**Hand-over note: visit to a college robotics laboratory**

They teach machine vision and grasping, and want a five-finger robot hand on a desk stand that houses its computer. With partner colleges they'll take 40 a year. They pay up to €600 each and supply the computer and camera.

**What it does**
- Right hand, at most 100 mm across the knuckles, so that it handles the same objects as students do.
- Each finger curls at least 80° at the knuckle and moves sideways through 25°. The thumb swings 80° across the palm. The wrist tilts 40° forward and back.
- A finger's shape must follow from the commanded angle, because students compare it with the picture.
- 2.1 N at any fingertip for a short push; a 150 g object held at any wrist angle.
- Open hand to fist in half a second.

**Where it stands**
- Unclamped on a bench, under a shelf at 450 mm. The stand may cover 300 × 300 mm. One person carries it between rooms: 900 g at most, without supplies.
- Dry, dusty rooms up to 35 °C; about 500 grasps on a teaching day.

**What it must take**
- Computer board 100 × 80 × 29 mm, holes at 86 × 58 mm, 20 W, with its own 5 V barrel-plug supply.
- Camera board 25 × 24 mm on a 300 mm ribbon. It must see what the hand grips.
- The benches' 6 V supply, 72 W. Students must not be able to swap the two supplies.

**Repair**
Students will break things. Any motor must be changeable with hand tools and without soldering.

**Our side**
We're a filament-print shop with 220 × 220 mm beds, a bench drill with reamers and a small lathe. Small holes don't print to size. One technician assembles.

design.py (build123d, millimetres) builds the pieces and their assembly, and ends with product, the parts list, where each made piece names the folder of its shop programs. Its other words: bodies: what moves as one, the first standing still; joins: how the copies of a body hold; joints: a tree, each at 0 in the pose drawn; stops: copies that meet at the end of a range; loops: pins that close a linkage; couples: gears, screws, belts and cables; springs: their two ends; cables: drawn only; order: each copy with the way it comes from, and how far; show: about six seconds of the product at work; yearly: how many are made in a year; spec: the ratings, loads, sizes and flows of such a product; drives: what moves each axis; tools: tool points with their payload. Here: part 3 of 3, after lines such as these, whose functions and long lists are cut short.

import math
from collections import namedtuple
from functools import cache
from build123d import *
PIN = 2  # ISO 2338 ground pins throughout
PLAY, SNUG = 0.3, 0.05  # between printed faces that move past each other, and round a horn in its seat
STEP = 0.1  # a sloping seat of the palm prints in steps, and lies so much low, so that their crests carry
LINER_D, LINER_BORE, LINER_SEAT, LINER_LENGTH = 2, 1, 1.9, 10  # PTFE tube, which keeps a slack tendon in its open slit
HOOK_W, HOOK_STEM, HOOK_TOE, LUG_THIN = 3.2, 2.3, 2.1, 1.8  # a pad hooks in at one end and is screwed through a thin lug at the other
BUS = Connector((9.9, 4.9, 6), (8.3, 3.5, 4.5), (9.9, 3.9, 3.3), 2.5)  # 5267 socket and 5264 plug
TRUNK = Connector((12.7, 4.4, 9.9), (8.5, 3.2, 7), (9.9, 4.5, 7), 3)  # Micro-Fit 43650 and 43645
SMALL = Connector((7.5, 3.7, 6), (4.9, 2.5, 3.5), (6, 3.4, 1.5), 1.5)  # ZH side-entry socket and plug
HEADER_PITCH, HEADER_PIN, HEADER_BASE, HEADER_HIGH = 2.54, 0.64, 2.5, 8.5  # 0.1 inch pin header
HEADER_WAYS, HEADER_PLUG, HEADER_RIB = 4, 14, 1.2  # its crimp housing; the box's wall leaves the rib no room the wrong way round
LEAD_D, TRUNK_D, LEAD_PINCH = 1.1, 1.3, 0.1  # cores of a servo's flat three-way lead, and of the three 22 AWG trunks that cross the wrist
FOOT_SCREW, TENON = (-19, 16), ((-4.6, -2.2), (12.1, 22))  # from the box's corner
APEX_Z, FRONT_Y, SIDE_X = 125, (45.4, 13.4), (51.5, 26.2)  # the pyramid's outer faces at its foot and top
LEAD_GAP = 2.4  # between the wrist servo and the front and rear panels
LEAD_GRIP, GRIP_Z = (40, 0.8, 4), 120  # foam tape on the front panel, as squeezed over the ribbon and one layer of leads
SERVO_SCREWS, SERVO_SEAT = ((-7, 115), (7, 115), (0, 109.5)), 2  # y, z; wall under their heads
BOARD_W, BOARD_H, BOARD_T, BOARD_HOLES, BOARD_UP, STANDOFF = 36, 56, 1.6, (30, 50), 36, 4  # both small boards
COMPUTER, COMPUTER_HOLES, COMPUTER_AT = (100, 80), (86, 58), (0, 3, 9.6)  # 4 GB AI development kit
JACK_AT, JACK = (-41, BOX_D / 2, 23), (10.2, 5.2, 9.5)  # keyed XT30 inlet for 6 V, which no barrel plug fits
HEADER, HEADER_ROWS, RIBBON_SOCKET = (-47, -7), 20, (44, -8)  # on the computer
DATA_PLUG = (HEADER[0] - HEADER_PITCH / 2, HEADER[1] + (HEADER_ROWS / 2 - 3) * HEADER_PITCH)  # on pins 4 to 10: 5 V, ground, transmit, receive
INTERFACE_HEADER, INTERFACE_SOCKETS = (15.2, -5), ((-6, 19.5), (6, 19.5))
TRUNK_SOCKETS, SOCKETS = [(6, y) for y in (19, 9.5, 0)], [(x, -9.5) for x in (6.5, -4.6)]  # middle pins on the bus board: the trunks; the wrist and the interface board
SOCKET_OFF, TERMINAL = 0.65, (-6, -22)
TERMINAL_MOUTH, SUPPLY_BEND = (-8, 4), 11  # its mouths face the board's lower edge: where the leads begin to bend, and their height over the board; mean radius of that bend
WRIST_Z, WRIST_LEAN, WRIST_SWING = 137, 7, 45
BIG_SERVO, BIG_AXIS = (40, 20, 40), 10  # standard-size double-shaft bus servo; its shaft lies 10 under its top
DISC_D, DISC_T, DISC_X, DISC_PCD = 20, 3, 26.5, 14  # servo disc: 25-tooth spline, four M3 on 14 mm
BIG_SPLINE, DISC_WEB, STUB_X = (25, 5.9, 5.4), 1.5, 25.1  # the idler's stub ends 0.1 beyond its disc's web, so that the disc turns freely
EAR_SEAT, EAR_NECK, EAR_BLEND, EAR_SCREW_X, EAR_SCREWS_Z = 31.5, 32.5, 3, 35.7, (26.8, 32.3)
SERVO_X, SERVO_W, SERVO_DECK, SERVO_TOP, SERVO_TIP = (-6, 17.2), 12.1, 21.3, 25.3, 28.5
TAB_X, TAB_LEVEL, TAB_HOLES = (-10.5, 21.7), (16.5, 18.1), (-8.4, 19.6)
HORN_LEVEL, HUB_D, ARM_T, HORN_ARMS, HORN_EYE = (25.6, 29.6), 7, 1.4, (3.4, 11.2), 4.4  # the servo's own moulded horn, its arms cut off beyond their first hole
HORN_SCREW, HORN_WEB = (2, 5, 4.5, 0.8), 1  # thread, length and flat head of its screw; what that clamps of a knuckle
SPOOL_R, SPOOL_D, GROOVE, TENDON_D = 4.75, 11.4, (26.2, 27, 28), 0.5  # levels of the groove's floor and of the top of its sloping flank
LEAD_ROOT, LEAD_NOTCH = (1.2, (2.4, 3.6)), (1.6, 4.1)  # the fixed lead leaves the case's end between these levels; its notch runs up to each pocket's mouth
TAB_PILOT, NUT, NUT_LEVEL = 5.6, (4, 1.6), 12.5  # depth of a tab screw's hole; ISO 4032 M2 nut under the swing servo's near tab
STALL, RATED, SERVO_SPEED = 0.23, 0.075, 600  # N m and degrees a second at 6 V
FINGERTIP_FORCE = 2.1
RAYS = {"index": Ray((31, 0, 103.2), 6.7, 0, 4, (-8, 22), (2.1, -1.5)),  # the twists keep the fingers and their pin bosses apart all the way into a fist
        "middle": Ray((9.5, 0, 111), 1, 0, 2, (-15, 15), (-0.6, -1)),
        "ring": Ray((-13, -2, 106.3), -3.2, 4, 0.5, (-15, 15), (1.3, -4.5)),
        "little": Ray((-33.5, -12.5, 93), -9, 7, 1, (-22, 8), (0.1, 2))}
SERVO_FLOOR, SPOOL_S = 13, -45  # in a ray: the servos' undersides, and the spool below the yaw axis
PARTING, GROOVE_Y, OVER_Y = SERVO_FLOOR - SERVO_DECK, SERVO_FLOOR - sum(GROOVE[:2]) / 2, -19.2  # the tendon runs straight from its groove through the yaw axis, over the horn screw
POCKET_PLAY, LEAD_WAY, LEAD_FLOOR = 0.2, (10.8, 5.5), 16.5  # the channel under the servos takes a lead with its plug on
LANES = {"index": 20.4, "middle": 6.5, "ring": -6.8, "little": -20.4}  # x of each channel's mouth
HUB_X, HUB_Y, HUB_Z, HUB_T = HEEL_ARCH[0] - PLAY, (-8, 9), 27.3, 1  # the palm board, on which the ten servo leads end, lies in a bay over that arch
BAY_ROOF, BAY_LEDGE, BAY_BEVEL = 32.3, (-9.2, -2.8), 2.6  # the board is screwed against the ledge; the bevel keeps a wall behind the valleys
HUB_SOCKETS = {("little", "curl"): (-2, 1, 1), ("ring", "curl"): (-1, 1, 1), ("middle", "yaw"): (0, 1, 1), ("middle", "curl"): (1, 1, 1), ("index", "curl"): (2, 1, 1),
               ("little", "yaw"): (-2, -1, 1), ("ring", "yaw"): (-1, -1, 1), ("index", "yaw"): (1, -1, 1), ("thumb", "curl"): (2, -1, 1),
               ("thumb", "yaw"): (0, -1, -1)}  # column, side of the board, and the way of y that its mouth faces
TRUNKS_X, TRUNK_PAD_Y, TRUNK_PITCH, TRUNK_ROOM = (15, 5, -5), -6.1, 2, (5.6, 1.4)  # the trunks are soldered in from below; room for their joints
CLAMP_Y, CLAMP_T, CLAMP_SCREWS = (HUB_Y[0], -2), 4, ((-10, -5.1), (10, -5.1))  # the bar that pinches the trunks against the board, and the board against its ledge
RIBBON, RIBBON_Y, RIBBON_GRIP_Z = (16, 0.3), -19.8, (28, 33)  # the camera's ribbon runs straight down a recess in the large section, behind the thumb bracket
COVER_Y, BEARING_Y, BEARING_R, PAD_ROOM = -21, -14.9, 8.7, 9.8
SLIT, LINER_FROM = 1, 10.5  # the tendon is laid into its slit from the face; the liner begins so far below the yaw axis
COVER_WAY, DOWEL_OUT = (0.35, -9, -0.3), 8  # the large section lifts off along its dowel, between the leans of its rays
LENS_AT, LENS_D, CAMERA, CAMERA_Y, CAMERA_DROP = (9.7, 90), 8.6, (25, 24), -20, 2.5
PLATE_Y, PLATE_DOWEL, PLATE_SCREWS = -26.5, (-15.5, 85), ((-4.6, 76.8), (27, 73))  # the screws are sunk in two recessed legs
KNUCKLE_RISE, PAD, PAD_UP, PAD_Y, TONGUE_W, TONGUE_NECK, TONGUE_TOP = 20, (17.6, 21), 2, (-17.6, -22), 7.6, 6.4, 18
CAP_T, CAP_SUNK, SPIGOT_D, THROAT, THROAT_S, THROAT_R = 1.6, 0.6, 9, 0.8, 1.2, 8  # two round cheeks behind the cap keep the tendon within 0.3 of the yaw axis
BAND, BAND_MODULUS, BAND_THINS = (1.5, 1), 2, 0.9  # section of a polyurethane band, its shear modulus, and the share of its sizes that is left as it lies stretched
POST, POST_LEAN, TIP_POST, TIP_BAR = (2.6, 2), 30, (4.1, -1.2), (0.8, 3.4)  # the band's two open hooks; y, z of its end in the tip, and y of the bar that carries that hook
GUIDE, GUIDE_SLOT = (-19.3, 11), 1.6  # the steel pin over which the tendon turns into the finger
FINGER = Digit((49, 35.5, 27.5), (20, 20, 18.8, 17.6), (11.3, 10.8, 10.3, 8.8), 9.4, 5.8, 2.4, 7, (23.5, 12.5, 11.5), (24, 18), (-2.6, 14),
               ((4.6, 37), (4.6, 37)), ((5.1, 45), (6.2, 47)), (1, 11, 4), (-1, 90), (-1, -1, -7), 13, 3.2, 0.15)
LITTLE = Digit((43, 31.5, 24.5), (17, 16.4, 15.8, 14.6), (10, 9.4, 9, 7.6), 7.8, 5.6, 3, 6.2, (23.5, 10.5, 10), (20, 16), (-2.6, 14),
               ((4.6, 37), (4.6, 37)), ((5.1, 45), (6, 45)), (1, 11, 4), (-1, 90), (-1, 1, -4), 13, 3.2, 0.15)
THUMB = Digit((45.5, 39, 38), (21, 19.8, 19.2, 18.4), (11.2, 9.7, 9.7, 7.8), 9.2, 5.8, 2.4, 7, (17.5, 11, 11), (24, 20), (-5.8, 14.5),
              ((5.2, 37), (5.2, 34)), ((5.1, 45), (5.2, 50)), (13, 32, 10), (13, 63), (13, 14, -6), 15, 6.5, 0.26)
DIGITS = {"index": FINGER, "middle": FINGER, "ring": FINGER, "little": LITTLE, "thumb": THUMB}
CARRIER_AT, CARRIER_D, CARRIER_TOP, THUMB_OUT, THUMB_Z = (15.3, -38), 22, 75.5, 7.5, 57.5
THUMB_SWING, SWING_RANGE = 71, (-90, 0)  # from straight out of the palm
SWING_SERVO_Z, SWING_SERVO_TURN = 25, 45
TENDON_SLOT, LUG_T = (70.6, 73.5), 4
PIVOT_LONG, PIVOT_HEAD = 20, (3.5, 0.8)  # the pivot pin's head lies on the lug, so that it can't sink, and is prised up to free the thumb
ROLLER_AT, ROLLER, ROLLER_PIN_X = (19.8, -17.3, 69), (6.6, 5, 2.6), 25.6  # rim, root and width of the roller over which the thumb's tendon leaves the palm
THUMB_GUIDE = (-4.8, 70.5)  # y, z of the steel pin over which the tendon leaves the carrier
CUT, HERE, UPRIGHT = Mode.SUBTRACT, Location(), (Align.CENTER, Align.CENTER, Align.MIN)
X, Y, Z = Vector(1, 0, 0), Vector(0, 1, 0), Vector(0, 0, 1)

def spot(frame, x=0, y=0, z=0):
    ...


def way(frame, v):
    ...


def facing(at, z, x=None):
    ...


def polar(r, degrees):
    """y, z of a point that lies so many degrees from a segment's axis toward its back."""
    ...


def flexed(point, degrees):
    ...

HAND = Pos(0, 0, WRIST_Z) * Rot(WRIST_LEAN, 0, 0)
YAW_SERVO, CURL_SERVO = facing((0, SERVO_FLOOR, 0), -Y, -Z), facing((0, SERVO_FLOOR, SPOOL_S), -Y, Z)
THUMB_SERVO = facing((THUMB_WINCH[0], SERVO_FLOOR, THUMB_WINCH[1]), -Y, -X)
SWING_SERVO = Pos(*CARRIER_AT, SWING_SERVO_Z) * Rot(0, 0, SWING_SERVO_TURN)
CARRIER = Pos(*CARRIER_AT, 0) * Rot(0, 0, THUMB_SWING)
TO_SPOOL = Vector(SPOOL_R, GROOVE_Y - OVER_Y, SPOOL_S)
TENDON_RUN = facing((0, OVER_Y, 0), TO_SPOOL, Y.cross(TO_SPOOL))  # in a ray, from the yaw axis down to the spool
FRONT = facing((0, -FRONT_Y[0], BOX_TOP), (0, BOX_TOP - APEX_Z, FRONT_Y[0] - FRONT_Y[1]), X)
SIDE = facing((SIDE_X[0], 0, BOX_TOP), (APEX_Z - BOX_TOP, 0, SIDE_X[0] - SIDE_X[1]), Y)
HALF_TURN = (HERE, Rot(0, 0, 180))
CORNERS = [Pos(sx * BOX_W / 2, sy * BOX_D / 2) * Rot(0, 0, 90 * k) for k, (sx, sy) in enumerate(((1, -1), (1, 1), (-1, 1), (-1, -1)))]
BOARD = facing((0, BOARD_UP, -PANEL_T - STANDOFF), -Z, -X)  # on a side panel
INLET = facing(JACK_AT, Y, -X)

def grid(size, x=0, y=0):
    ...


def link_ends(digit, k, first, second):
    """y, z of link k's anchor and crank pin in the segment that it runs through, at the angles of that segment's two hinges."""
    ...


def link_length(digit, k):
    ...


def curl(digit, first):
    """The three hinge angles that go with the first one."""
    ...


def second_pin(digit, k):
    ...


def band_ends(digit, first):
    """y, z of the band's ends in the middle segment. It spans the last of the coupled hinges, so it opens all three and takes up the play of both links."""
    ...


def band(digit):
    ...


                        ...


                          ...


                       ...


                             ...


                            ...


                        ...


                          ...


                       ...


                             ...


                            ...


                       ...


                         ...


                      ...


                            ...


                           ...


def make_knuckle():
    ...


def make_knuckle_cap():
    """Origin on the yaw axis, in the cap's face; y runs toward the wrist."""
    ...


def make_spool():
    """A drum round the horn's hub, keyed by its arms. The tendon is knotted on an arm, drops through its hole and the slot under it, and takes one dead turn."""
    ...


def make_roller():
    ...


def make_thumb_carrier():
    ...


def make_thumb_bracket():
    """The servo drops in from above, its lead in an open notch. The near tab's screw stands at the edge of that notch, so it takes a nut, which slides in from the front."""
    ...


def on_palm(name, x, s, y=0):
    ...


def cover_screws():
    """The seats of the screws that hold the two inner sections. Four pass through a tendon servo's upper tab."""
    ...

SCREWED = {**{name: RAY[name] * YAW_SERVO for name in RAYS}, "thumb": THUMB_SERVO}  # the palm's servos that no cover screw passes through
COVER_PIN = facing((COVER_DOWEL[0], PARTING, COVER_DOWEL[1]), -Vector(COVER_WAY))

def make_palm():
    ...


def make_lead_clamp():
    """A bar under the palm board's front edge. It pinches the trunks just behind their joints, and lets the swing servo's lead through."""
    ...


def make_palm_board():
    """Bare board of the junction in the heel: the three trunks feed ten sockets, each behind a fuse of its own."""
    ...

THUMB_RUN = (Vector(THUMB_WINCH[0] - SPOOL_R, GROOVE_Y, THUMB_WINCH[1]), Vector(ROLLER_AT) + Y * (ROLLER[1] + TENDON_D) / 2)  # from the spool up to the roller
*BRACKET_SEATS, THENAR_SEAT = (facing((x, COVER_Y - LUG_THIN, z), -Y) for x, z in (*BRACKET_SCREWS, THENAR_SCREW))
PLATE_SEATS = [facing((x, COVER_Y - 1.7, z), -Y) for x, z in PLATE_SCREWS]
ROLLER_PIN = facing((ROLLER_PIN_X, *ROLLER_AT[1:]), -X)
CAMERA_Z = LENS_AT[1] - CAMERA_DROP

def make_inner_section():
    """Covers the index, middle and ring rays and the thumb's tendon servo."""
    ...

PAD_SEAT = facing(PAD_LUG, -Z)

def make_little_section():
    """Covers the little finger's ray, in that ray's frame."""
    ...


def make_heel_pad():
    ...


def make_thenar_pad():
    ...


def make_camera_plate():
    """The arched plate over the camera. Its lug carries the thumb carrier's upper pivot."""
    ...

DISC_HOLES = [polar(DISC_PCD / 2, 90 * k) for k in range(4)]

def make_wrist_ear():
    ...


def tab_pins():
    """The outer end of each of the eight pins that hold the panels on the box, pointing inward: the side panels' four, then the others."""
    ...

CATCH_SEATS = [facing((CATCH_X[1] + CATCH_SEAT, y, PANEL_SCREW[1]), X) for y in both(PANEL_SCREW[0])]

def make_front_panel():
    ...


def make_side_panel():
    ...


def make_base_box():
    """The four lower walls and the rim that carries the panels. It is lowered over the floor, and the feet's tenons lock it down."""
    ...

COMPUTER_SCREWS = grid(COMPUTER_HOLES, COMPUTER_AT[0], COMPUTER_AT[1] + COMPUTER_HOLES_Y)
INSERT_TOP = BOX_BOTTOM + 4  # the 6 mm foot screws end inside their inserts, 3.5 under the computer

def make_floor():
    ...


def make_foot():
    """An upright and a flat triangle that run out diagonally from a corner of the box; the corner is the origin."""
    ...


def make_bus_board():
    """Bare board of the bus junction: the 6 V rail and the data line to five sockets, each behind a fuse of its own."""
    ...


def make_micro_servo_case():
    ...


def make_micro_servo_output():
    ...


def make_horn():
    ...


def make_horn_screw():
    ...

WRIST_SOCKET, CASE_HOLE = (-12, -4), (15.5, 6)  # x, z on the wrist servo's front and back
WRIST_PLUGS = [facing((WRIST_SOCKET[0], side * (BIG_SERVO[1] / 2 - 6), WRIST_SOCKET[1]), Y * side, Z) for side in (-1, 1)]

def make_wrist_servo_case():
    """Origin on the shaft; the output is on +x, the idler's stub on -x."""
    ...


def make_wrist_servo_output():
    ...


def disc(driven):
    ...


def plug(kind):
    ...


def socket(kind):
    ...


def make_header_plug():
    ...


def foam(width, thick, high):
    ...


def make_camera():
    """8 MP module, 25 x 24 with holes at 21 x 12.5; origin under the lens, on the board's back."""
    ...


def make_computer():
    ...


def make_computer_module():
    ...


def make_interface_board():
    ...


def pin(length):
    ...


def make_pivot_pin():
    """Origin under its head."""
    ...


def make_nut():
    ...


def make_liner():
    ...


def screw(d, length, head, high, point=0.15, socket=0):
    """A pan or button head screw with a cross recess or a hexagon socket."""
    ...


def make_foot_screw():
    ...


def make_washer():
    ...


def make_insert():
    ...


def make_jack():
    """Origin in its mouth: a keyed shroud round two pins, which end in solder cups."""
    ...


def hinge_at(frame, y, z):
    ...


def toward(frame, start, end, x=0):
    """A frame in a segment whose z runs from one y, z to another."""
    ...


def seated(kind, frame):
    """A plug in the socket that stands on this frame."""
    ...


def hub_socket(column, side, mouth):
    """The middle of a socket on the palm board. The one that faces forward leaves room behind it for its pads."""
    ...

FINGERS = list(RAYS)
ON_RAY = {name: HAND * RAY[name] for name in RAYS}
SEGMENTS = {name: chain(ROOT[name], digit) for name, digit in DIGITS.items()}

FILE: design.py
LINKS = {name: [toward(SEGMENTS[name][k], *link_ends(digit, k, *digit.pose[k:k + 2])) for k in (0, 1)] for name, digit in DIGITS.items()}
WINCH = {**{name: ON_RAY[name] * CURL_SERVO for name in RAYS}, "thumb": HAND * THUMB_SERVO}
SERVO_NUMBER = {**{(name, "yaw"): 2 * k + 1 for k, name in enumerate(RAYS)}, **{(name, "curl"): 2 * k + 2 for k, name in enumerate(DIGITS)}, ("thumb", "yaw"): 9}
CASES = [*(frame for name in RAYS for frame in (ON_RAY[name] * YAW_SERVO, WINCH[name])), HAND * SWING_SERVO, WINCH["thumb"]]
OUTPUTS = [*CASES[:8], HAND * CARRIER * Pos(0, 0, SWING_SERVO_Z), CASES[9]]
SERVO = Pos(0, 0, WRIST_Z)
BUS_BOARD, INTERFACE = HALF_TURN[1] * SIDE * BOARD, SIDE * BOARD
HORN_SEATS = [frame * Pos(0, 0, HORN_LEVEL[1] + HORN_WEB * (k < 8 and k % 2 == 0)) for k, frame in enumerate(OUTPUTS)]
LINERS = [frame * TENDON_RUN * Pos(0, 0, LINER_FROM) for frame in ON_RAY.values()]
BANDS = {name: toward(SEGMENTS[name][1], *band_ends(digit, digit.pose[0])) for name, digit in DIGITS.items()}
WRIST_PLUG = SERVO * WRIST_PLUGS[0]
BUS_SOCKETS = [BUS_BOARD * Pos(x, y + SOCKET_OFF, BOARD_T) for x, y in SOCKETS]
BUS_PLUGS = [seated(BUS, frame) for frame in (*BUS_SOCKETS, INTERFACE * Pos(*INTERFACE_SOCKETS[0], BOARD_T))]
TRUNK_SEATS = [BUS_BOARD * Pos(x, y, BOARD_T) for x, y in TRUNK_SOCKETS]
TRUNK_PLUGS = [seated(TRUNK, frame) for frame in TRUNK_SEATS]
PALM_BOARD = HAND * Pos(0, 0, HUB_Z)
SERVO_SOCKETS = [PALM_BOARD * facing(hub_socket(*place), Y * place[2], X * -place[1] * place[2]) * Pos(0, 0, -SMALL.socket[2] / 2) for place in HUB_SOCKETS.values()]
SERVO_PLUGS = [seated(SMALL, frame) for frame in SERVO_SOCKETS]
HEADER_PLUGS = [frame * Pos(*at, BOARD_T + HEADER_BASE) for frame, at in ((Pos(*COMPUTER_AT), DATA_PLUG), (INTERFACE, INTERFACE_HEADER))]
PIVOT = HAND * Pos(*CARRIER_AT, CARRIER_TOP + PLAY + LUG_T)
NEAR_TAB = HAND * SWING_SERVO * Pos(TAB_HOLES[0], 0)

# Each pin and screw: its job, then its length and its place.
PINS = {}
for name, digit in DIGITS.items():
    for k, frame in enumerate(SEGMENTS[name]):
        PINS[name, "hinge", k] = digit.pins[0], hinge_at(frame, 0, 0) * Pos(0, 0, -digit.pins[0] / 2)
        PINS[name, "crank", k] = digit.pins[1], hinge_at(frame, *second_pin(digit, k)) * Pos(0, 0, -digit.pins[1] / 2)
    for k in (0, 1):
        PINS[name, "anchor", k] = 10, hinge_at(LINKS[name][k], 0, 0) * Pos(0, 0, -5)
    guide = HAND * CARRIER * Pos(0, *THUMB_GUIDE) if digit is THUMB else ON_RAY[name] * Pos(0, *GUIDE)
    PINS[name, "guide", 0] = 10, hinge_at(guide, 0, 0) * Pos(0, 0, -5)
for k, frame in enumerate(tab_pins()):
    PINS["stand", "tab", k] = 18, frame

PINS["palm", "plate", 0] = 16, HAND * facing((PLATE_DOWEL[0], COVER_Y - 3.6, PLATE_DOWEL[1]), Y)
PINS["palm", "cover", 0] = 24, HAND * COVER_PIN * Pos(0, 0, -DOWEL_OUT)
PINS["palm", "roller", 0] = 10, HAND * ROLLER_PIN

TAPPERS = {("cover", name): (13, HAND * seat) for name, seat in cover_screws().items()}
TAPPERS["pad", 0] = 6.5, ON_RAY["little"] * PAD_SEAT
TAPPERS["thenar", 0] = 6.5, HAND * THENAR_SEAT
for name, servo in {**SCREWED, "swing": SWING_SERVO}.items():
    TAPPERS["tab", name] = 6.5, HAND * servo * Pos(TAB_HOLES[1], 0, TAB_LEVEL[1])
for k in (0, 1):
    TAPPERS["plate", k] = 6.5, HAND * PLATE_SEATS[k]
    TAPPERS["bracket", k] = 9.5, HAND * BRACKET_SEATS[k]
    TAPPERS["clamp", k] = 9.5, HAND * facing((*CLAMP_SCREWS[k], HUB_Z - CLAMP_T), -Z)
    for j, seat in enumerate(CATCH_SEATS):
        TAPPERS["panel", k, j] = 6.5, HALF_TURN[k] * seat
    for j, z in enumerate(EAR_SCREWS_Z):
        TAPPERS["ear", k, j] = 9.5, HAND * HALF_TURN[k] * facing((EAR_SCREW_X, 0, z), X)
    for j, (x, y) in enumerate(grid(BOARD_HOLES)):
        TAPPERS["board", k, j] = 6.5, (INTERFACE, BUS_BOARD)[k] * Pos(x, y, BOARD_T)
for j, (x, y) in enumerate(COMPUTER_SCREWS):
    TAPPERS["computer", j] = 6.5, Pos(x, y, COMPUTER_AT[2] + BOARD_T)


def sized(table, length):
    return [frame for size, frame in table.values() if size == length]


def copy_of(table, kind, key):
    length = table[key][0]
    return f"{kind}{length}-{[k for k, v in table.items() if v[0] == length].index(key) + 1}"


def copies(piece, frames):
    return [frame * piece for frame in frames]


def of_fingers(frames, k):
    return [frames[name][k] for name in FINGERS[:3]]


if __name__ == "__main__":
    assembly = Compound(children=[
        make_base_box(),  # Base box-1
        make_floor(),  # Floor-1
        *copies(make_foot(), CORNERS),  # Foot
        *copies(make_insert(), [corner * Pos(*FOOT_SCREW, INSERT_TOP) for corner in CORNERS]),  # Insert
        *copies(make_foot_screw(), [corner * facing((*FOOT_SCREW, 0.1), -Z) for corner in CORNERS]),  # Foot screw
        *copies(make_front_panel(), [turn * FRONT for turn in HALF_TURN]),  # Slotted panel
        *copies(make_side_panel(), [turn * SIDE for turn in HALF_TURN]),  # Side panel
        Pos(*COMPUTER_AT) * make_computer(),  # Computer-1
        Pos(*COMPUTER_AT) * make_computer_module(),  # Computer module-1
        INTERFACE * make_interface_board(),  # Interface board-1
        BUS_BOARD * make_bus_board(),  # Bus board-1
        *copies(socket(BUS), BUS_SOCKETS),  # Bus socket
        *copies(plug(BUS), BUS_PLUGS),  # Bus plug
        *copies(socket(TRUNK), TRUNK_SEATS),  # Trunk socket
        *copies(plug(TRUNK), TRUNK_PLUGS),  # Trunk plug
        *copies(make_header_plug(), HEADER_PLUGS),  # Header plug
        Pos(0, -BIG_SERVO[1] / 2 - LEAD_GAP, GRIP_Z) * foam(*LEAD_GRIP),  # Lead grip-1
        INLET * make_jack(),  # Supply jack-1
        SERVO * make_wrist_servo_case(),  # Wrist servo case-1
        HAND * make_wrist_servo_output(),  # Wrist servo output-1
        WRIST_PLUG * plug(BUS),  # Wrist plug-1
        *copies(screw(2, 6, 4, 1.6), [turn * facing((BIG_SERVO[0] / 2 + SERVO_SEAT, y, z), X) for turn in HALF_TURN for y, z in SERVO_SCREWS]),  # Servo screw
        HAND * disc(True),  # Drive disc-1
        HAND * HALF_TURN[1] * disc(False),  # Idler disc-1
        *copies(screw(3, 6, 5.7, 1.65, socket=2), [HAND * facing((DISC_X, 0, 0), X), SERVO * facing((-STUB_X - 0.5, 0, 0), -X)]),  # Shaft screw
        SERVO * facing((-STUB_X, 0, 0), -X) * make_washer(),  # Idler washer-1
        *copies(screw(3, 6, 5.7, 1.65, socket=2), [HAND * turn * facing((DISC_X + DISC_T, y, z), X) for turn in HALF_TURN for y, z in DISC_HOLES]),  # Disc screw
        *copies(make_wrist_ear(), [HAND * turn for turn in HALF_TURN]),  # Wrist ear
        HAND * make_palm(),  # Palm-1
        HAND * make_lead_clamp(),  # Lead clamp-1
        PALM_BOARD * make_palm_board(),  # Palm board-1
        *copies(socket(SMALL), SERVO_SOCKETS),  # Servo socket
        *copies(plug(SMALL), SERVO_PLUGS),  # Servo plug
        HAND * make_inner_section(),  # Inner section-1
        HAND * facing(ROLLER_AT, X) * Pos(0, 0, -ROLLER[2] / 2) * make_roller(),  # Tendon roller-1
        ON_RAY["little"] * make_little_section(),  # Little section-1
        ON_RAY["little"] * make_heel_pad(),  # Heel pad-1
        HAND * make_thenar_pad(),  # Thenar pad-1
        HAND * facing((LENS_AT[0], CAMERA_Y, LENS_AT[1]), -Y, X) * make_camera(),  # Camera-1
        HAND * make_camera_plate(),  # Camera plate-1
        HAND * make_thumb_bracket(),  # Thumb bracket-1
        NEAR_TAB * Pos(0, 0, TAB_LEVEL[1]) * screw(2, 6, 4, 1.6),  # Servo screw-7
        NEAR_TAB * Pos(0, 0, NUT_LEVEL) * make_nut(),  # Tab nut-1
        PIVOT * make_pivot_pin(),  # Pivot pin-1
        HAND * Pos(LENS_AT[0], COVER_Y, RIBBON_GRIP_Z[0]) * foam(RIBBON[0], RIBBON_Y - RIBBON[1] - COVER_Y, RIBBON_GRIP_Z[1] - RIBBON_GRIP_Z[0]),  # Ribbon grip-1
        HAND * CARRIER * make_thumb_carrier(),  # Thumb carrier-1
        *copies(make_micro_servo_case(), CASES),  # Servo case
        *copies(make_micro_servo_output(), OUTPUTS),  # Servo output
        *copies(make_horn(), OUTPUTS),  # Servo horn
        *copies(make_horn_screw(), HORN_SEATS),  # Horn screw
        *copies(make_spool(), WINCH.values()),  # Spool
        *copies(make_liner(), LINERS),  # Palm liner
        *copies(make_knuckle(), ON_RAY.values()),  # Knuckle
        *copies(make_knuckle_cap(), [frame * facing((0, PAD_Y[1] + CAP_SUNK - CAP_T, 0), Y, X) for frame in ON_RAY.values()]),  # Knuckle cap
        *copies(make_finger_base(), of_fingers(SEGMENTS, 0)),  # Finger base
        *copies(make_finger_middle(), of_fingers(SEGMENTS, 1)),  # Finger middle
        *copies(make_finger_tip(), of_fingers(SEGMENTS, 2)),  # Finger tip
        *copies(make_finger_base_link(), of_fingers(LINKS, 0)),  # Finger base link
        *copies(make_finger_tip_link(), of_fingers(LINKS, 1)),  # Finger tip link
        *copies(band(FINGER), [BANDS[name] for name in FINGERS[:3]]),  # Finger band
        SEGMENTS["little"][0] * make_little_base(),  # Little base-1
        SEGMENTS["little"][1] * make_little_middle(),  # Little middle-1
        SEGMENTS["little"][2] * make_little_tip(),  # Little tip-1
        LINKS["little"][0] * make_little_base_link(),  # Little base link-1
        LINKS["little"][1] * make_little_tip_link(),  # Little tip link-1
        BANDS["little"] * band(LITTLE),  # Little band-1
        SEGMENTS["thumb"][0] * make_thumb_base(),  # Thumb base-1
        SEGMENTS["thumb"][1] * make_thumb_middle(),  # Thumb middle-1
        SEGMENTS["thumb"][2] * make_thumb_tip(),  # Thumb tip-1
        LINKS["thumb"][0] * make_thumb_base_link(),  # Thumb base link-1
        LINKS["thumb"][1] * make_thumb_tip_link(),  # Thumb tip link-1
        BANDS["thumb"] * band(THUMB),  # Thumb band-1
        *copies(pin(10), sized(PINS, 10)),  # Pin 2x10
        *copies(pin(16), sized(PINS, 16)),  # Pin 2x16
        *copies(pin(18), sized(PINS, 18)),  # Pin 2x18
        *copies(pin(20), sized(PINS, 20)),  # Pin 2x20
        *copies(pin(24), sized(PINS, 24)),  # Pin 2x24
        *copies(screw(2.2, 6.5, 4.2, 1.8, 1.76), sized(TAPPERS, 6.5)),  # Tapping screw 2.2x6.5
        *copies(screw(2.2, 9.5, 4.2, 1.8, 1.76), sized(TAPPERS, 9.5)),  # Tapping screw 2.2x9.5
        *copies(screw(2.2, 13, 4.2, 1.8, 1.76), sized(TAPPERS, 13)),  # Tapping screw 2.2x13
    ])


# ---- The product
def pin_of(*key):
    return copy_of(PINS, "Pin 2x", key)


def tapper(*key):
    return copy_of(TAPPERS, "Tapping screw 2.2x", key)


def own(name, piece):
    """The copy of a digit's piece."""
    return f"Finger {piece}-{FINGERS.index(name) + 1}" if DIGITS[name] is FINGER else f"{name.capitalize()} {piece}-1"


def several(piece, count, first=1):
    return [f"{piece}-{k}" for k in range(first, first + count)]


def servo_of(name, job):
    return [f"Servo {part}-{SERVO_NUMBER[name, job]}" for part in ("case", "output")]


def horn_of(name, job):
    return [f"{piece}-{SERVO_NUMBER[name, job]}" for piece in ("Servo horn", "Horn screw")]


def listed(vector):
    return [round(v, 4) for v in vector]


def hinge(name, on, moves, frame, axis=X, **more):
    return {"name": name, "type": "hinge", "on": on, "moves": moves, "at": listed(frame.position), "axis": listed(way(frame, axis)), **more}


def thread(d, pitch, start, end):
    return {"male": False, "d": d, "pitch": pitch, "from": list(start), "to": list(end)}


def put(what, along=None, travel=30, frame=HERE):
    return {"put": [what] if isinstance(what, str) else list(what), **({"from": listed(way(frame, along)), "travel": travel} if along is not None else {})}


def push_pin(*key, along=-Z, travel=None):
    return put(pin_of(*key), along, travel or PINS[key][0] + 8, PINS[key][1])


def drive_in(*key):
    return put(tapper(*key), Z, 25, TAPPERS[key][1])


PRINTED = ["Base box", "Floor", "Foot", "Slotted panel", "Side panel", "Wrist ear", "Palm", "Inner section", "Little section", "Heel pad", "Thenar pad", "Camera plate",
           "Lead clamp", "Thumb bracket", "Thumb carrier", "Spool", "Knuckle", "Knuckle cap",
           *(f"{kind} {piece}" for kind in ("Finger", "Little", "Thumb") for piece in ("base", "middle", "tip", "base link", "tip link"))]
MICRO = "micro serial bus servo SCS0009, 6 V, 1 A and 0.23 N m at stall, 300 degrees, with 150 mm lead"
STANDARD = "double-shaft serial bus servo SCS15, 6 V, 1.5 A and 1.2 N m at stall"
KIT = "AI computer development kit 4 GB, 100 x 80 x 29, 5 V 4 A"
DISC_THREADS = [thread(3, 0.5, (DISC_X, y, z), (DISC_X - DISC_T, y, z)) for y, z in DISC_HOLES]
pieces = {
    **{name: {"folder": name.lower().replace(" ", "_"), "material": "PETG", "finish": "#17171a plastic"} for name in PRINTED},
    **{f"{where} board": {"folder": f"{where.lower()}_board", "material": "FR4", "finish": "black"} for where in ("Bus", "Palm")},
    "Tendon roller": {"folder": "tendon_roller", "material": "acetal (POM)", "finish": "black plastic"},
    "Servo case": {"bought": MICRO, "material": "PA6", "finish": "black plastic", "grams": 12.4},
    "Servo output": {"bought": MICRO, "material": "brass C360", "finish": "brass", "grams": 0.8, "threads": [thread(2, 0.4, (0, 0, SERVO_TIP), (0, 0, SERVO_TIP - 5))]},
    "Servo horn": {"bought": "double-arm horn for micro servos, 20T spline, cut to 11.2 across", "material": "acetal (POM)", "finish": "black plastic"},
    "Horn screw": {"bought": "wafer head screw M2 x 5, head 4.5 x 0.8, with locking patch", "material": "steel C45", "finish": "zinc steel",
                   "threads": [{"male": True, "d": HORN_SCREW[0], "pitch": 0.4, "from": [0, 0, 0], "to": [0, 0, -HORN_SCREW[1]]}]},
    "Wrist servo case": {"bought": STANDARD, "material": "PA6-GF30", "finish": "black plastic", "grams": 54,
                         "threads": [thread(3, 0.5, (-STUB_X, 0, 0), (7 - STUB_X, 0, 0)),
                                     *(thread(2, 0.4, *(spot(turn, BIG_SERVO[0] / 2 - deep, y, z - WRIST_Z) for deep in (0, 5))) for turn in HALF_TURN for y, z in SERVO_SCREWS)]},
    "Wrist servo output": {"bought": STANDARD, "material": "steel C45", "finish": "steel", "grams": 1.9, "threads": [thread(3, 0.5, (DISC_X - DISC_WEB, 0, 0), (DISC_X - DISC_WEB - 6, 0, 0))]},
    "Drive disc": {"bought": "servo disc 20 mm, 25T spline, 4 x M3 on 14", "material": "aluminium 6061-T6", "finish": "aluminium", "grams": 2.6, "threads": DISC_THREADS},
    "Idler disc": {"bought": "servo idler disc 20 mm, bore 6, 4 x M3 on 14", "material": "aluminium 6061-T6", "finish": "aluminium", "grams": 2.5, "threads": DISC_THREADS},
    **{f"{where} plug": {"bought": "keyed 3-way plug 5264, 2.5 mm pitch, 3 A", "material": "PA6", "finish": "white plastic", "grams": 0.3} for where in ("Wrist", "Bus")},
    "Bus socket": {"bought": "keyed 3-way board connector 5267-03A, 2.5 mm pitch, 3 A", "material": "PA6", "finish": "white plastic", "grams": 0.3},
    "Trunk plug": {"bought": "keyed 3-way plug Micro-Fit 43645-0300, 3 mm pitch, 5 A", "material": "PA6", "finish": "black plastic", "grams": 0.6},
    "Trunk socket": {"bought": "keyed 3-way board connector Micro-Fit 43650-0315, 3 mm pitch, 5 A", "material": "PA6", "finish": "black plastic", "grams": 0.7},
    "Servo plug": {"bought": "keyed 3-way plug, ZH type, 1.5 mm pitch, 1 A", "material": "PA6", "finish": "black plastic", "grams": 0.06},
    "Servo socket": {"bought": "keyed 3-way side-entry board connector, ZH type, 1.5 mm pitch, 1 A", "material": "PA6", "finish": "black plastic", "grams": 0.15},
    "Header plug": {"bought": "polarised 4-way crimp plug for pin headers, 2.54 mm pitch, 14 long, 3 A", "material": "PA6", "finish": "black plastic", "grams": 0.5},
    **{f"{what} grip": {"bought": f"self-adhesive EPDM foam tape 1.5 thick, {size}", "material": "foam", "finish": "black rubber"} for what, size in (("Lead", "40 x 4"), ("Ribbon", "16 x 5"))},
    "Camera": {"bought": "camera module 8 MP, 25 x 24, 3.3 V, with 300 mm 15-way ribbon", "material": "FR4", "finish": "black plastic", "grams": 4},
    "Computer": {"bought": KIT, "material": "FR4", "finish": "dark grey plastic", "grams": 68},
    "Computer module": {"bought": KIT, "material": "aluminium 6063-T6", "finish": "black paint", "grams": 70},
    "Interface board": {"bought": "USB and UART serial servo interface board, 5 V supply, UART at 3.3 V", "material": "FR4", "finish": "blue plastic", "grams": 13},
    "Supply jack": {"bought": "keyed 2-pole power inlet connector XT30, 15 A", "material": "PA6", "finish": "black plastic", "grams": 1},
    "Palm liner": {"bought": f"PTFE tube 2 x 1, {LINER_LENGTH} long", "material": "PTFE", "finish": "white plastic"},
    **{f"{kind} band": {"bought": f"polyurethane elastic band, {digit.band} mm across relaxed, {BAND[0]} x {BAND[1]}", "material": "TPU", "finish": "black rubber", "flexible": True}
       for kind, digit in (("Finger", FINGER), ("Little", LITTLE), ("Thumb", THUMB))},
    **{f"Pin 2x{length}": {"bought": f"ISO2338 2x{length}"} for length in (10, 16, 18, 20, 24)},
    "Pivot pin": {"bought": f"ground headed pin {PIN} m6 x {PIVOT_LONG}, head {PIVOT_HEAD[0]} x {PIVOT_HEAD[1]}", "material": "steel C45", "finish": "blackened steel"},
    **{f"Tapping screw 2.2x{length}": {"bought": f"TAPPING 2.2x{length}", "finish": "blackened steel"} for length in (6.5, 9.5, 13)},
    # Shaft and disc screws are bought with a nylon locking patch, which their standards' names don't say
    "Servo screw": {"bought": "ISO7045 M2x6", "finish": "blackened steel"}, "Tab nut": {"bought": "ISO4032 M2", "finish": "blackened steel"},
    "Shaft screw": {"bought": "ISO7380 M3x6"}, "Disc screw": {"bought": "ISO7380 M3x6"}, "Idler washer": {"bought": "ISO7089 M3"},
    "Foot screw": {"bought": "ISO10642 M3x6"}, "Insert": {"bought": "INSERT M3x4"}}

bodies = {"stand": ["Base box-1"],
          "palm": ["Palm-1", "Inner section-1", "Little section-1", "Heel pad-1", "Thenar pad-1", "Camera-1", "Camera plate-1", "Thumb bracket-1", "Ribbon grip-1", "Lead clamp-1",
                   "Wrist servo output-1", "Drive disc-1", "Idler disc-1", "Shaft screw-1", *several("Wrist ear", 2), *several("Disc screw", 8),
                   *several("Servo case", 10), *several("Palm liner", 4), "Tendon roller-1", *(pin_of(*key) for key in PINS if key[0] == "palm"),
                   "Palm board-1", *several("Servo socket", 10), *several("Servo plug", 10), "Pivot pin-1", "Servo screw-7", "Tab nut-1",
                   *(tapper(*key) for key in TAPPERS if key[0] not in ("board", "computer", "panel"))]}
joints = [hinge("wrist", "stand", "palm", HAND, range=[-WRIST_SWING - WRIST_LEAN, WRIST_SWING - WRIST_LEAN])]
drives = [{"joint": "wrist", "by": ["Wrist servo case-1", "Wrist servo output-1"], "rated": 0.4, "peak": 1.2, "speed": 320}]
SOCKET_COUNTS = (("Bus", len(SOCKETS), "Bus board-1"), ("Trunk", len(TRUNK_SOCKETS), "Bus board-1"), ("Servo", len(HUB_SOCKETS), "Palm board-1"))
joins = [["Wrist plug-1", "Wrist servo case-1", "press"], ["Bus plug-3", "Interface board-1", "press"],  # the plugs hold by their friction locks and latches
         ["Header plug-1", "Computer-1", "press"], ["Header plug-2", "Interface board-1", "press"],
         *(join for kind, count, board in SOCKET_COUNTS for k in range(1, count + 1)
           for join in ([f"{kind} plug-{k}", f"{kind} socket-{k}", "press"], [f"{kind} socket-{k}", board, "solder"])),
         *([servo_of(name, "curl" if name == "thumb" else "yaw")[0], "Palm-1", "press"] for name in SCREWED),  # between the crush ribs
         ["Supply jack-1", "Base box-1", "glue"], ["Lead grip-1", "Slotted panel-1", "glue"], ["Ribbon grip-1", "Thumb bracket-1", "glue"],
         [pin_of("palm", "cover", 0), "Palm-1", "press"], ["Pivot pin-1", "Camera plate-1", "press"],
         *([pin_of("palm", job, 0), "Inner section-1", "press"] for job in ("plate", "roller")),
         *([pin_of("stand", "tab", k), "Base box-1", "press"] for k in range(8)),
         *([f"Insert-{k}", "Floor-1", "press"] for k in range(1, 5)),  # knurled and melted in with a hot tip
         *([f"Palm liner-{k}", "Little section-1" if k == 4 else "Inner section-1", "press"] for k in range(1, 5))]
loops, couples, springs, stops, cables, tools = [], [], [], [], [], []
PARTS = ("base", "middle", "tip")


def on_body(body, frame, x=0, y=0, z=0, along=None):
    return [body, listed(spot(frame, x, y, z))] + ([listed(way(frame, Vector(along).normalized()))] if along is not None else [])


def tendon_span(digit, first):
    """From the top of the guide pin to the tendon's pin in the first segment."""
    over = (PIN + TENDON_D) / 2
    guide = (THUMB_Z - THUMB_GUIDE[1] - over, -THUMB_GUIDE[0] - THUMB_OUT) if digit is THUMB else (GUIDE[0] - over, GUIDE[1] + over / 2 - KNUCKLE_RISE)
    return math.dist(guide, flexed(digit.tie, first))


def band_span(digit, first):
    return math.dist(*band_ends(digit, first))


def lever(span, digit, first):
    """A cord's lever about the first hinge."""
    return abs(span(digit, first + 0.5) - span(digit, first - 0.5)) / math.radians(1)


def curl_torque(digit, first, servo):
    """N m that a servo's torque leaves at the first hinge, after the tendon's friction and the band."""
    stretch = (2 * band_span(digit, first) + (math.pi - 2) * (POST[0] + BAND[1])) / (math.pi * digit.band)
    pull = 2 * BAND[0] * BAND[1] * BAND_MODULUS * (stretch - stretch ** -2)
    return (1 - digit.loss) * servo * lever(tendon_span, digit, first) / SPOOL_R - pull * lever(band_span, digit, first) / 1000


for number, (name, digit) in enumerate(DIGITS.items(), 1):
    thumb, frames = name == "thumb", SEGMENTS[name]
    root, carrier = f"{name} root", "Thumb carrier-1" if thumb else f"Knuckle-{number}"
    limbs = [root, *(f"{name} {part}" for part in PARTS)]
    bodies[root] = [carrier, servo_of(name, "yaw")[1], *horn_of(name, "yaw"), pin_of(name, "anchor", 0), pin_of(name, "guide", 0)] + ([] if thumb else [f"Knuckle cap-{number}"])
    bodies[f"{name} spool"] = [f"Spool-{number}", servo_of(name, "curl")[1], *horn_of(name, "curl")]
    joins.append([pin_of(name, "guide", 0), carrier, "press"])
    if thumb:
        joints.append(hinge("thumb swing", "palm", root, HAND * CARRIER * Pos(0, 0, THUMB_Z), Z, range=list(SWING_RANGE)))
    else:
        joints.append(hinge(f"{name} yaw", "palm", root, ON_RAY[name] * Pos(0, BEARING_Y, 0), Y, range=list(RAYS[name].yaw)))  # its ends ask that the neighbour leans too
        joins.append([f"Knuckle cap-{number}", carrier, "glue"])  # the cap sticks by a ring of transfer tape and peels off
    drives.append({"joint": joints[-1]["name"], "by": servo_of(name, "yaw"), "rated": RATED, "peak": STALL, "speed": SERVO_SPEED})
    for k, part in enumerate(PARTS):
        bodies[limbs[k + 1]] = [own(name, part), pin_of(name, "hinge", k), pin_of(name, "crank", k)]
        span = [round(curl(digit, end)[k] - digit.pose[k], 1) for end in digit.travel]
        joints.append(hinge(f"{name} {('curl', 'middle hinge', 'tip hinge')[k]}", limbs[k], limbs[k + 1], frames[k], range=span))
        joins += [[pin_of(name, job, k), own(name, part), "press"] for job in ("hinge", "crank")]
    bodies[limbs[1]].append(pin_of(name, "anchor", 1))
    for k, part in enumerate(("base link", "tip link")):
        bodies[f"{name} {part}"] = [own(name, part)]
        joints.append(hinge(f"{name} {part}", limbs[k], f"{name} {part}", LINKS[name][k]))
        loops.append({"between": [f"{name} {part}", limbs[k + 2]], "at": listed(spot(LINKS[name][k], z=link_length(digit, k))), "axis": listed(way(frames[k], X))})
        joins.append([pin_of(name, "anchor", k), (carrier, own(name, "base"))[k], "press"])
    bodies[f"{name} tip link"].append(own(name, "band"))
    springs.append({"copy": own(name, "band"), **{end: on_body(body, frames[1], 0, *at) for end, body, at in zip(("from", "to"), (f"{name} tip link", limbs[3]), band_ends(digit, digit.pose[0]))}})
    stops.append({"joint": f"{name} curl", "at": digit.travel[0] - digit.pose[0], "between": [own(name, "base"), carrier]})

    # The tendon, 80 lb braid, is knotted on its horn, takes one dead turn round the spool, and runs over steel pins to a pin in the first segment. It only pulls: the band opens the digit.
    # The servo has travel to spare, so its stored zero takes up a tendon's stretch.
    # The ratings hold for the open digit, net of friction and band; the ratio is the mean over the travel
    gearing = round(math.degrees((tendon_span(digit, digit.travel[0]) - tendon_span(digit, digit.travel[1])) / SPOOL_R) / (digit.travel[1] - digit.travel[0]), 2)
    joints.append(hinge(f"{name} spool", "palm", f"{name} spool", WINCH[name] * Pos(0, 0, SERVO_TOP), -Z if thumb else Z))
    couples.append({"follows": f"{name} spool", "drive": f"{name} curl", "ratio": -gearing, "cable": True})
    drives.append({"joint": f"{name} curl", "by": servo_of(name, "curl"), "speed": round(SERVO_SPEED / gearing),
                   **{word: round(curl_torque(digit, digit.pose[0], servo), 3) for word, servo in (("rated", RATED), ("peak", STALL))}})
    over, groove = (PIN + TENDON_D) / 2, SERVO_FLOOR - GROOVE_Y
    eye, wound = (0, range(17, 426, 34)) if thumb else (180, range(160, -181, -34))
    route = [on_body(f"{name} spool", WINCH[name], *polar(HORN_EYE, eye), level, -Z) for level in (HORN_LEVEL[1], HORN_LEVEL[1] - ARM_T)]
    route += [on_body(f"{name} spool", WINCH[name], *polar(SPOOL_R, a), groove + TENDON_D * (k / len(wound) - 0.3) / 2) for k, a in enumerate(wound)]
    if thumb:
        route += [on_body("palm", HAND, *point, THUMB_RUN[1] - THUMB_RUN[0]) for point in THUMB_RUN]
        route += [on_body("palm", HAND * Pos(*ROLLER_AT), 0, *polar((ROLLER[1] + TENDON_D) / 2, a)) for a in (45, 0)]
        route += [on_body(root, HAND * CARRIER, x, y, THUMB_GUIDE[1] + over) for x, y in ((over, over + 0.2), (-over, over / 2), (-over, THUMB_GUIDE[0]))]
    else:
        route += [on_body("palm", ON_RAY[name] * TENDON_RUN, z=z, along=-Z) for z in (TO_SPOOL.length - 3, LINER_FROM + LINER_LENGTH, LINER_FROM, 0)]
        route += [on_body(root, ON_RAY[name] * Pos(0, *GUIDE), 0, *polar(over, a)) for a in (-95, -55)]
    route.append(on_body(limbs[1], frames[0], 0, digit.tie[0] - 0.9, digit.tie[1] - 0.9))
    cables.append({"d": TENDON_D, "finish": "dark grey plastic", "through": route})

tools = [{"on": "Inner section-1", "at": listed(spot(HAND, 8, -45, 100)), "payload_kg": 0.15}]

# Electrics.
# 5 V, 4 A from an outside supply into the computer's own barrel jack. The computer feeds the camera (3.3 V) over the ribbon, and the interface board (5 V) over a four-way lead, whose UART runs at the header's 3.3 V.
# 6 V, 12 A from a second outside supply, for 11.5 A with all eleven servos stalled: keyed inlet (15 A), 1.5 mm2 pair, bus board's terminal (17.5 A), five sockets with a resettable fuse each.
# Three of them (5 A, fuse 4 A) feed the palm board over three flat 22 AWG trunks in parallel, 3.3 A each at stall. One (3 A, fuse 2 A) feeds the wrist servo, 1.5 A at stall.
# The fifth (fuse 1.1 A) takes the interface board's lead, which carries no motor current.
# The palm board has a socket (1 A) and a fuse (1.1 A) for each micro servo, 1 A at stall. Each servo holds its own driver and position potentiometer.
# Every lead has ground, 6 V and 1 Mbit/s data. A micro servo's own 150 mm lead is cut to its way plus 25 mm, 120 at most, and a small plug is crimped on.
# That slack lets the palm board hang below the heel while it is plugged, and then lies in the channels.
# Only the trunks and the ribbon cross the wrist. They are clamped in the heel and gripped in one layer at the pyramid's top, and loop over the wrist servo with length for its whole range.
# There are no brakes, fans or stop button: pulling the 6 V plug stops all drives while the computer runs on.
FACE, SERVO_FOOT = -BIG_SERVO[1] / 2, WRIST_Z + BIG_AXIS - BIG_SERVO[2]
CORES = ("#5a2a14 plastic", "#d8281a plastic", "#f08a1c plastic")


def lead(finish, *route, d=LEAD_D):
    cables.append({"d": d, "finish": finish, "through": list(route)})


def into(body, frame, kind, core=0, straight=6):
    """The last two points of a core that enters a plug."""
    return [on_body(body, frame, core * kind.pitch, 0, kind.nose[2] + kind.head[2] + up, -Z) for up in (straight, 0)]


def slit(x, d):
    """Down between the wrist servo and the foam, over the ribbon."""
    return [on_body("stand", HERE, x, FACE - RIBBON[1] - d / 2, z, -Z) for z in (APEX_Z + 1, SERVO_FOOT)]

def servo_lead(name, job, step):
    """The way of the core that lies so far in x from the middle of a micro servo's lead. In its channel a yaw servo's lead lies to the left of the tendon servo's, and the thumb's to the right of the index finger's."""
    case, end, under = CASES[SERVO_NUMBER[name, job] - 1], hub_socket(*HUB_SOCKETS[name, job]) + Z * HUB_Z, (SERVO_FLOOR + LEAD_FLOOR) / 2
    across = math.copysign(1, way(case, Y).X + way(case, Y).Z) * step
    route = [on_body("palm", case, SERVO_X[0] - LEAD_ROOT[0] / 2 - STEP, across, level, -Z) for level in (LEAD_ROOT[1][0], 0)]
    if (name, job) == ("thumb", "yaw"):  # from the bracket, under the large section and through the clamp
        return route + [on_body("palm", HAND, x + step, y, z) for x, y, z in ((5, -40, SWING_SERVO_Z - 3), (1, -28, SWING_SERVO_Z - 2), (end.X, -14, end.Z))]
    lane, beside = "index" if name == "thumb" else name, step + (3 * LEAD_D + STEP) * (1 if name == "thumb" else -1 if job == "yaw" else 0)
    if job == "yaw":
        route += [on_body("palm", ON_RAY[name], x, under, s, -Z) for x, s in ((step, 4), (beside, -20), (beside, SPOOL_S + SERVO_X[0]))]
    if name != "thumb":
        route.append(on_body("palm", ON_RAY[name], beside, under - 0.3, SPOOL_S + SERVO_X[0] - 3))
    x = LANES[lane] + beside + (on_palm(lane, 0, SPOOL_S)[0] - LANES[lane]) / 4
    return route + [on_body("palm", HAND, x, under - 1 - 2 * (lane == "little"), BAY_ROOF + 0.5, -Z), on_body("palm", HAND, (x + end.X + step) / 2, under - 2, (BAY_ROOF + end.Z - 2) / 2)]


for ((name, job), (_, side, mouth)), seat in zip(HUB_SOCKETS.items(), SERVO_PLUGS):
    for core, finish in zip((-1, 0, 1), CORES):
        lead(finish, *servo_lead(name, job, -side * mouth * core * LEAD_D), into("palm", seat, SMALL, core)[1])

# The trunks: points of each one's loop over the wrist servo, with the way in which its cores lie side by side, and its x in the slit
LOOPS = (((((12.5, -1.5, 153.5), (1, 0.6, 0)), ((4, 3.5, 150), (0.5, 1, 0)), ((-4, 9, 151.5), (0, 1, 0)), ((-14, 7, 151.5), (-0.7, 1, 0)), ((-18, -5, 150.5), (-1, 0, 0)), ((-18, -13, 145), (-1, 0, 0))), -18),
         ((((7.5, 3.5, 156), (1, -0.5, 0)), ((14.5, 8.5, 151.5), (0, -1, 0)), ((20.5, 3, 149.5), (-1, -0.3, 0)), ((21, -8, 149.5), (-1, 0, 0)), ((20.5, -13.2, 143), (-1, 0, 0))), 17.8),
         ((((-7.5, 2.5, 156.5), (1, 0, 0)), ((-7, 3.5, 150.5), (1, 0, 0)), ((-4, -3, 149), (1, 0, 0)), ((-1.5, -13, 151), (1, 0, 0)), ((2.5, -18.8, 146), (1, 0, 0)), ((7, -15, 136), (1, 0, 0))), 10))
for number, (x, (loop, drop), seat) in enumerate(zip(TRUNKS_X, LOOPS, TRUNK_PLUGS)):
    bend, pinched, turn = 3 * TRUNK_D, HUB_Z - (TRUNK_D - LEAD_PINCH) / 2, loop[-1][1][0]
    for core, finish in zip((-1, 0, 1), CORES):
        step = core * TRUNK_D
        lead(finish, on_body("palm", HAND, x + core * TRUNK_PITCH, TRUNK_PAD_Y, pinched), on_body("palm", HAND, x + step, CLAMP_Y[1] - 1.2, pinched, Y),
             on_body("palm", HAND, x + step, CLAMP_Y[1] - 1.2 + bend, pinched - bend, -Z), *(on_body("stand", HERE, *(Vector(at) + Vector(flat).normalized() * step)) for at, flat in loop),
             *slit(drop + turn * step, TRUNK_D), on_body("stand", HERE, drop / 3 + 4 + turn * step, FACE + 2 + step, 97 - 9 * number), *into("stand", seat, TRUNK, core), d=TRUNK_D)
for core, finish in zip((1, 0, -1), ("white plastic", "#d8281a plastic", "black plastic")):  # the wrist servo's three cores, and the interface board's
    lead(finish, on_body("stand", WRIST_PLUG, core * BUS.pitch, 0, BUS.nose[2] + BUS.head[2], Z), on_body("stand", HERE, core - 8, FACE - 5.5, WRIST_Z + WRIST_SOCKET[1] + core * BUS.pitch - 2),
         *slit(core * LEAD_D, LEAD_D), on_body("stand", HERE, core * LEAD_D, FACE - 5, 72), *into("stand", BUS_PLUGS[0], BUS, core))
    lead(finish, on_body("stand", BUS_PLUGS[2], core * BUS.pitch, 0, BUS.nose[2] + BUS.head[2], Z), on_body("stand", HERE, 4, 7, 66 + core * LEAD_D, -X), *into("stand", BUS_PLUGS[1], BUS, core))
for x, finish in ((-2.5, "#d8281a plastic"), (2.5, "black plastic")):  # 6 V and its return
    clamp = BUS_BOARD * Pos(*TERMINAL, BOARD_T + TERMINAL_MOUTH[1])
    lead(finish, on_body("stand", INLET, x, 0, -JACK[2] - 4, -Z), on_body("stand", clamp, SUPPLY_BEND, TERMINAL_MOUTH[0] - SUPPLY_BEND + x, 0, -X),
         *(on_body("stand", clamp, x, y, 0, Y) for y in (TERMINAL_MOUTH[0], 0)), d=2.4)
for k, finish in enumerate(("#d8281a plastic", "black plastic", "white plastic", "grey plastic")):  # 5 V, ground, transmit and receive
    step = HEADER_PITCH * (1.5 - k)
    lead(finish, on_body("stand", HEADER_PLUGS[0], 0, step, HEADER_PLUG, Z), on_body("stand", HERE, -43, 13 + step, 33), on_body("stand", HERE, -22, 13 + step, 42), on_body("stand", HERE, -4, step - 10, 51),
         *(on_body("stand", HEADER_PLUGS[1], 0, step, HEADER_PLUG + up, -Z) for up in (8, 0)))
ribbon_x, ribbon_y = LENS_AT[0], RIBBON_Y - RIBBON[1] / 2  # the camera's ribbon, 300 long, bends across its thickness only until it hangs free in the pyramid
lead("black plastic", on_body("palm", HAND, ribbon_x, CAMERA_Y + 1, CAMERA_Z - CAMERA[1] / 2, -Z), *(on_body("palm", HAND, ribbon_x, ribbon_y, z, -Z) for z in (70, RIBBON_GRIP_Z[0])),
     on_body("palm", HAND, ribbon_x, -14, 21.5, Y), on_body("palm", HAND, ribbon_x, -6, 17.5, -Z), on_body("stand", HERE, ribbon_x, FACE - 3, WRIST_Z + BIG_AXIS + 2.5, -Y),
     on_body("stand", HERE, ribbon_x, FACE - 7, WRIST_Z + BIG_AXIS - 2, -Z), *(on_body("stand", HERE, ribbon_x, FACE - RIBBON[1] / 2, z, -Z) for z in (WRIST_Z - 3, 108)),
     on_body("stand", HERE, 24, -8, 55), on_body("stand", HERE, 39, -5, 33), on_body("stand", Pos(*COMPUTER_AT), *RIBBON_SOCKET, BOARD_T + 5.5, -Z), d=RIBBON[1])


def digit_steps(name):
    """A digit is pinned together from its knuckle outward, each link with the segment that it runs through. Its band is then threaded in behind the last hinge pin and laid over both hooks."""
    frames, number = SEGMENTS[name], list(DIGITS).index(name) + 1
    steps = [put("Thumb carrier-1" if name == "thumb" else f"Knuckle-{number}"), push_pin(name, "guide", 0),
             put(own(name, "base link"), Z, 15, frames[0]), push_pin(name, "anchor", 0),
             put(own(name, "base"), (0, 1, 1), 40, frames[0]), push_pin(name, "hinge", 0), push_pin(name, "crank", 0),
             put(own(name, "tip link"), Z, 15, frames[1]), push_pin(name, "anchor", 1)]
    for k in (1, 2):
        steps += [put(own(name, PARTS[k]), Z, 55, frames[k]), push_pin(name, "hinge", k), push_pin(name, "crank", k)]
    return {"group": name, "steps": [*steps, {"put": [own(name, "band")], "in_place": "threaded"}]}


def on_shaft(what, name, job, travel=15):
    return put(what, Z, travel, CASES[SERVO_NUMBER[name, job] - 1])


def hooked(pad, frame):
    return {"put": [pad], "path": [listed(way(frame, v)) for v in (Z * -(HOOK_TOE + 0.2), Y * -20)]}


# Each lead is pushed down its channel, plug first, before its servo is seated; the thumb's tendon servo, which lies across two channels, comes last.
hand_steps = [
    put("Palm-1"), push_pin("palm", "cover", 0),
    *(on_shaft(servo_of(name, job), name, job, 32) for job, names in (("yaw", FINGERS), ("curl", DIGITS)) for name in names), *(drive_in("tab", name) for name in SCREWED),
    {"group": "little cover", "steps": [put("Little section-1"), put("Palm liner-4", -Z, 25, LINERS[3])]},
    put("@little cover", -Y, 40, ON_RAY["little"]), drive_in("cover", "little"), drive_in("cover", "little heel"),
    {"group": "inner", "steps": [put("Inner section-1"), *(put(f"Palm liner-{k + 1}", -Z, 25, LINERS[k]) for k in range(3)),
                                 put("Tendon roller-1", -Y, 15, HAND), push_pin("palm", "roller", 0, travel=26), push_pin("palm", "plate", 0)]},
    {"put": ["@inner"], "path": [listed(way(HAND, v)) for v in (COVER_WAY, (8, -40, 0))]},
    *(drive_in("cover", name) for name in ("index", "middle", "ring", "heel")),
    *(on_shaft(what, name, "curl") for number, name in enumerate(DIGITS, 1) for what in (f"Spool-{number}", *horn_of(name, "curl"))),
    *(step for number, name in ((2, "middle"), (1, "index"), (3, "ring"), (4, "little")) for step in (
        on_shaft(horn_of(name, "yaw")[0], name, "yaw"), digit_steps(name), on_shaft(f"@{name}", name, "yaw", 45),
        on_shaft(horn_of(name, "yaw")[1], name, "yaw"), on_shaft(f"Knuckle cap-{number}", name, "yaw"))),
    hooked("Heel pad-1", ON_RAY["little"]), drive_in("pad", 0), hooked("Thenar pad-1", HAND), drive_in("thenar", 0),
    put("Camera-1", -Y, 20, HAND),
    {"group": "bracket", "steps": [put("Thumb bracket-1"), put("Ribbon grip-1", Y, 10, HAND)]}, put("@bracket", -Y, 30, HAND), drive_in("bracket", 0), drive_in("bracket", 1),
    {"put": servo_of("thumb", "yaw"), "path": [listed(way(HAND, Z * 17.5)), listed(way(HAND, Y * -60))]}, drive_in("tab", "swing"),
    put("Tab nut-1", -X, 10, NEAR_TAB), put("Servo screw-7", Z, 15, NEAR_TAB),
    *(on_shaft(what, "thumb", "yaw") for what in horn_of("thumb", "yaw")),
    digit_steps("thumb"), {"put": ["@thumb"], "path": [listed(way(HAND, Z * 5.5)), listed(way(HAND, Y * -60))]},
    {"put": ["Camera plate-1"], "path": [listed(way(HAND, v)) for v in (Y * -4.8, Z * 8, Y * -60)]}, drive_in("plate", 0), drive_in("plate", 1), put("Pivot pin-1", Z, PIVOT_LONG + 4, PIVOT),
    {"group": "junction", "steps": [put("Palm board-1"), put(several("Servo socket", 5), Z, 10, HAND), put(several("Servo socket", 5, 6), -Z, 10, HAND),
                                    put(several("Servo plug", 9), Y, 10, HAND), put("Servo plug-10", -Y, 15, HAND)]}, put("@junction", -Z, 15, HAND),
    put("Lead clamp-1", -Z, 15, HAND), drive_in("clamp", 0), drive_in("clamp", 1)]
# The front and rear panels come last, so that all leads are plugged in while the pyramid stands open. With two screws out, each folds open on its tabs again.
order = [
    put("Floor-1"), put(several("Insert", 4), Z, 10), put(["Computer-1", "Computer module-1"], Z, 40), *(drive_in("computer", j) for j in range(4)),
    {"group": "box", "steps": [put("Base box-1"), put("Supply jack-1", Y, 20)]}, put("@box", Z, 50), put("Header plug-1", Z, 30),
    *(put(f"Foot-{k}", -Y, 40, corner) for k, corner in enumerate(CORNERS, 1)), put(several("Foot screw", 4), -Z, 15),
    {"group": "bus", "steps": [put("Bus board-1"), put([*several("Bus socket", 2), *several("Trunk socket", 3)], Z, 10, BUS_BOARD)]},
    *({"group": f"side {k + 1}", "steps": [put(f"Side panel-{k + 1}"), put(board, Z, 20, frame), *(drive_in("board", k, j) for j in range(4))]}
      for k, (board, frame) in enumerate((("Interface board-1", INTERFACE), ("@bus", BUS_BOARD)))),
    put("@side 1", Z, 60), put("@side 2", Z, 60), *(push_pin("stand", "tab", k, travel=30) for k in range(4)),
    put(["Wrist servo case-1", "Wrist servo output-1"], Z, 30), put(several("Servo screw", 3), X, 20), put(several("Servo screw", 3, 4), -X, 20), put("Wrist plug-1", -Y, 12),
    put("Drive disc-1", X, 15), put("Shaft screw-1", X, 15), put("Idler disc-1", -X, 15), put("Idler washer-1", -X, 15), put("Shaft screw-2", -X, 15),
    {"group": "hand", "steps": hand_steps}, put("@hand", Z, 40, HAND),
    *(step for k, side in enumerate((X, -X)) for step in (put(f"Wrist ear-{k + 1}", side, 20), put(several("Disc screw", 4, 4 * k + 1), side, 20), drive_in("ear", k, 0), drive_in("ear", k, 1))),
    put([*several("Bus plug", 2), *several("Trunk plug", 3)], Z, 10, BUS_BOARD), put(["Bus plug-3", "Header plug-2"], Z, 10, INTERFACE),
    {"group": "front", "steps": [put("Slotted panel-1"), put("Lead grip-1", Y, 10)]}, put("@front", Z, 30, FRONT), put("Slotted panel-2", Z, 30, HALF_TURN[1] * FRONT),
    *(push_pin("stand", "tab", k, travel=30) for k in range(4, 8)), *(drive_in("panel", k, j) for k in (0, 1) for j in (0, 1))]


def gesture(curls, spread, swing, wrist, seconds=0.9):
    yaws = {f"{name} yaw": spread * angle for name, angle in zip(FINGERS, (10, 3, -4, -12))}
    return {"move": {**{f"{name} curl": angle for name, angle in zip(DIGITS, curls)}, **yaws, "thumb swing": swing, "wrist": wrist}, "seconds": seconds}


product = {
    "name": "Five-finger tendon hand on a computer stand",
    "yearly": 40,
    "pieces": pieces, "bodies": bodies, "joins": joins, "joints": joints, "stops": stops, "loops": loops, "couples": couples, "springs": springs,
    "drives": drives, "tools": tools, "cables": cables, "order": order,
    "show": [gesture((0, 0, 0, 0, 0), 1, 0, -25), gesture((77, 79, 81, 82, 0), 0, 0, 22, 1.1), gesture((0, 0, 81, 82, 0), 0.5, 0, 0),
             gesture((0, 0, 0, 0, 0), 0, -55, -10), gesture((45, 10, 5, 0, 6), 0, -55, 0), gesture((0, 0, 0, 0, 34), 0.6, -20, 10), gesture((0, 0, 0, 0, 0), 0, 0, 0, 0.7)],
    "spec": {"grams": 760,
             "volts": 6, "watts": 72,  # the servos' supply; the computer has one of its own, of 5 V and 20 W
             "loads": [{"on": own(name, "tip"), "newtons": FINGERTIP_FORCE, "way": listed(way(SEGMENTS[name][2], Y)),
                        "at": listed(spot(SEGMENTS[name][2], 0, -DIGITS[name].palm, DIGITS[name].lengths[2] * 0.6))} for name in ("index", "little", "thumb")]}}
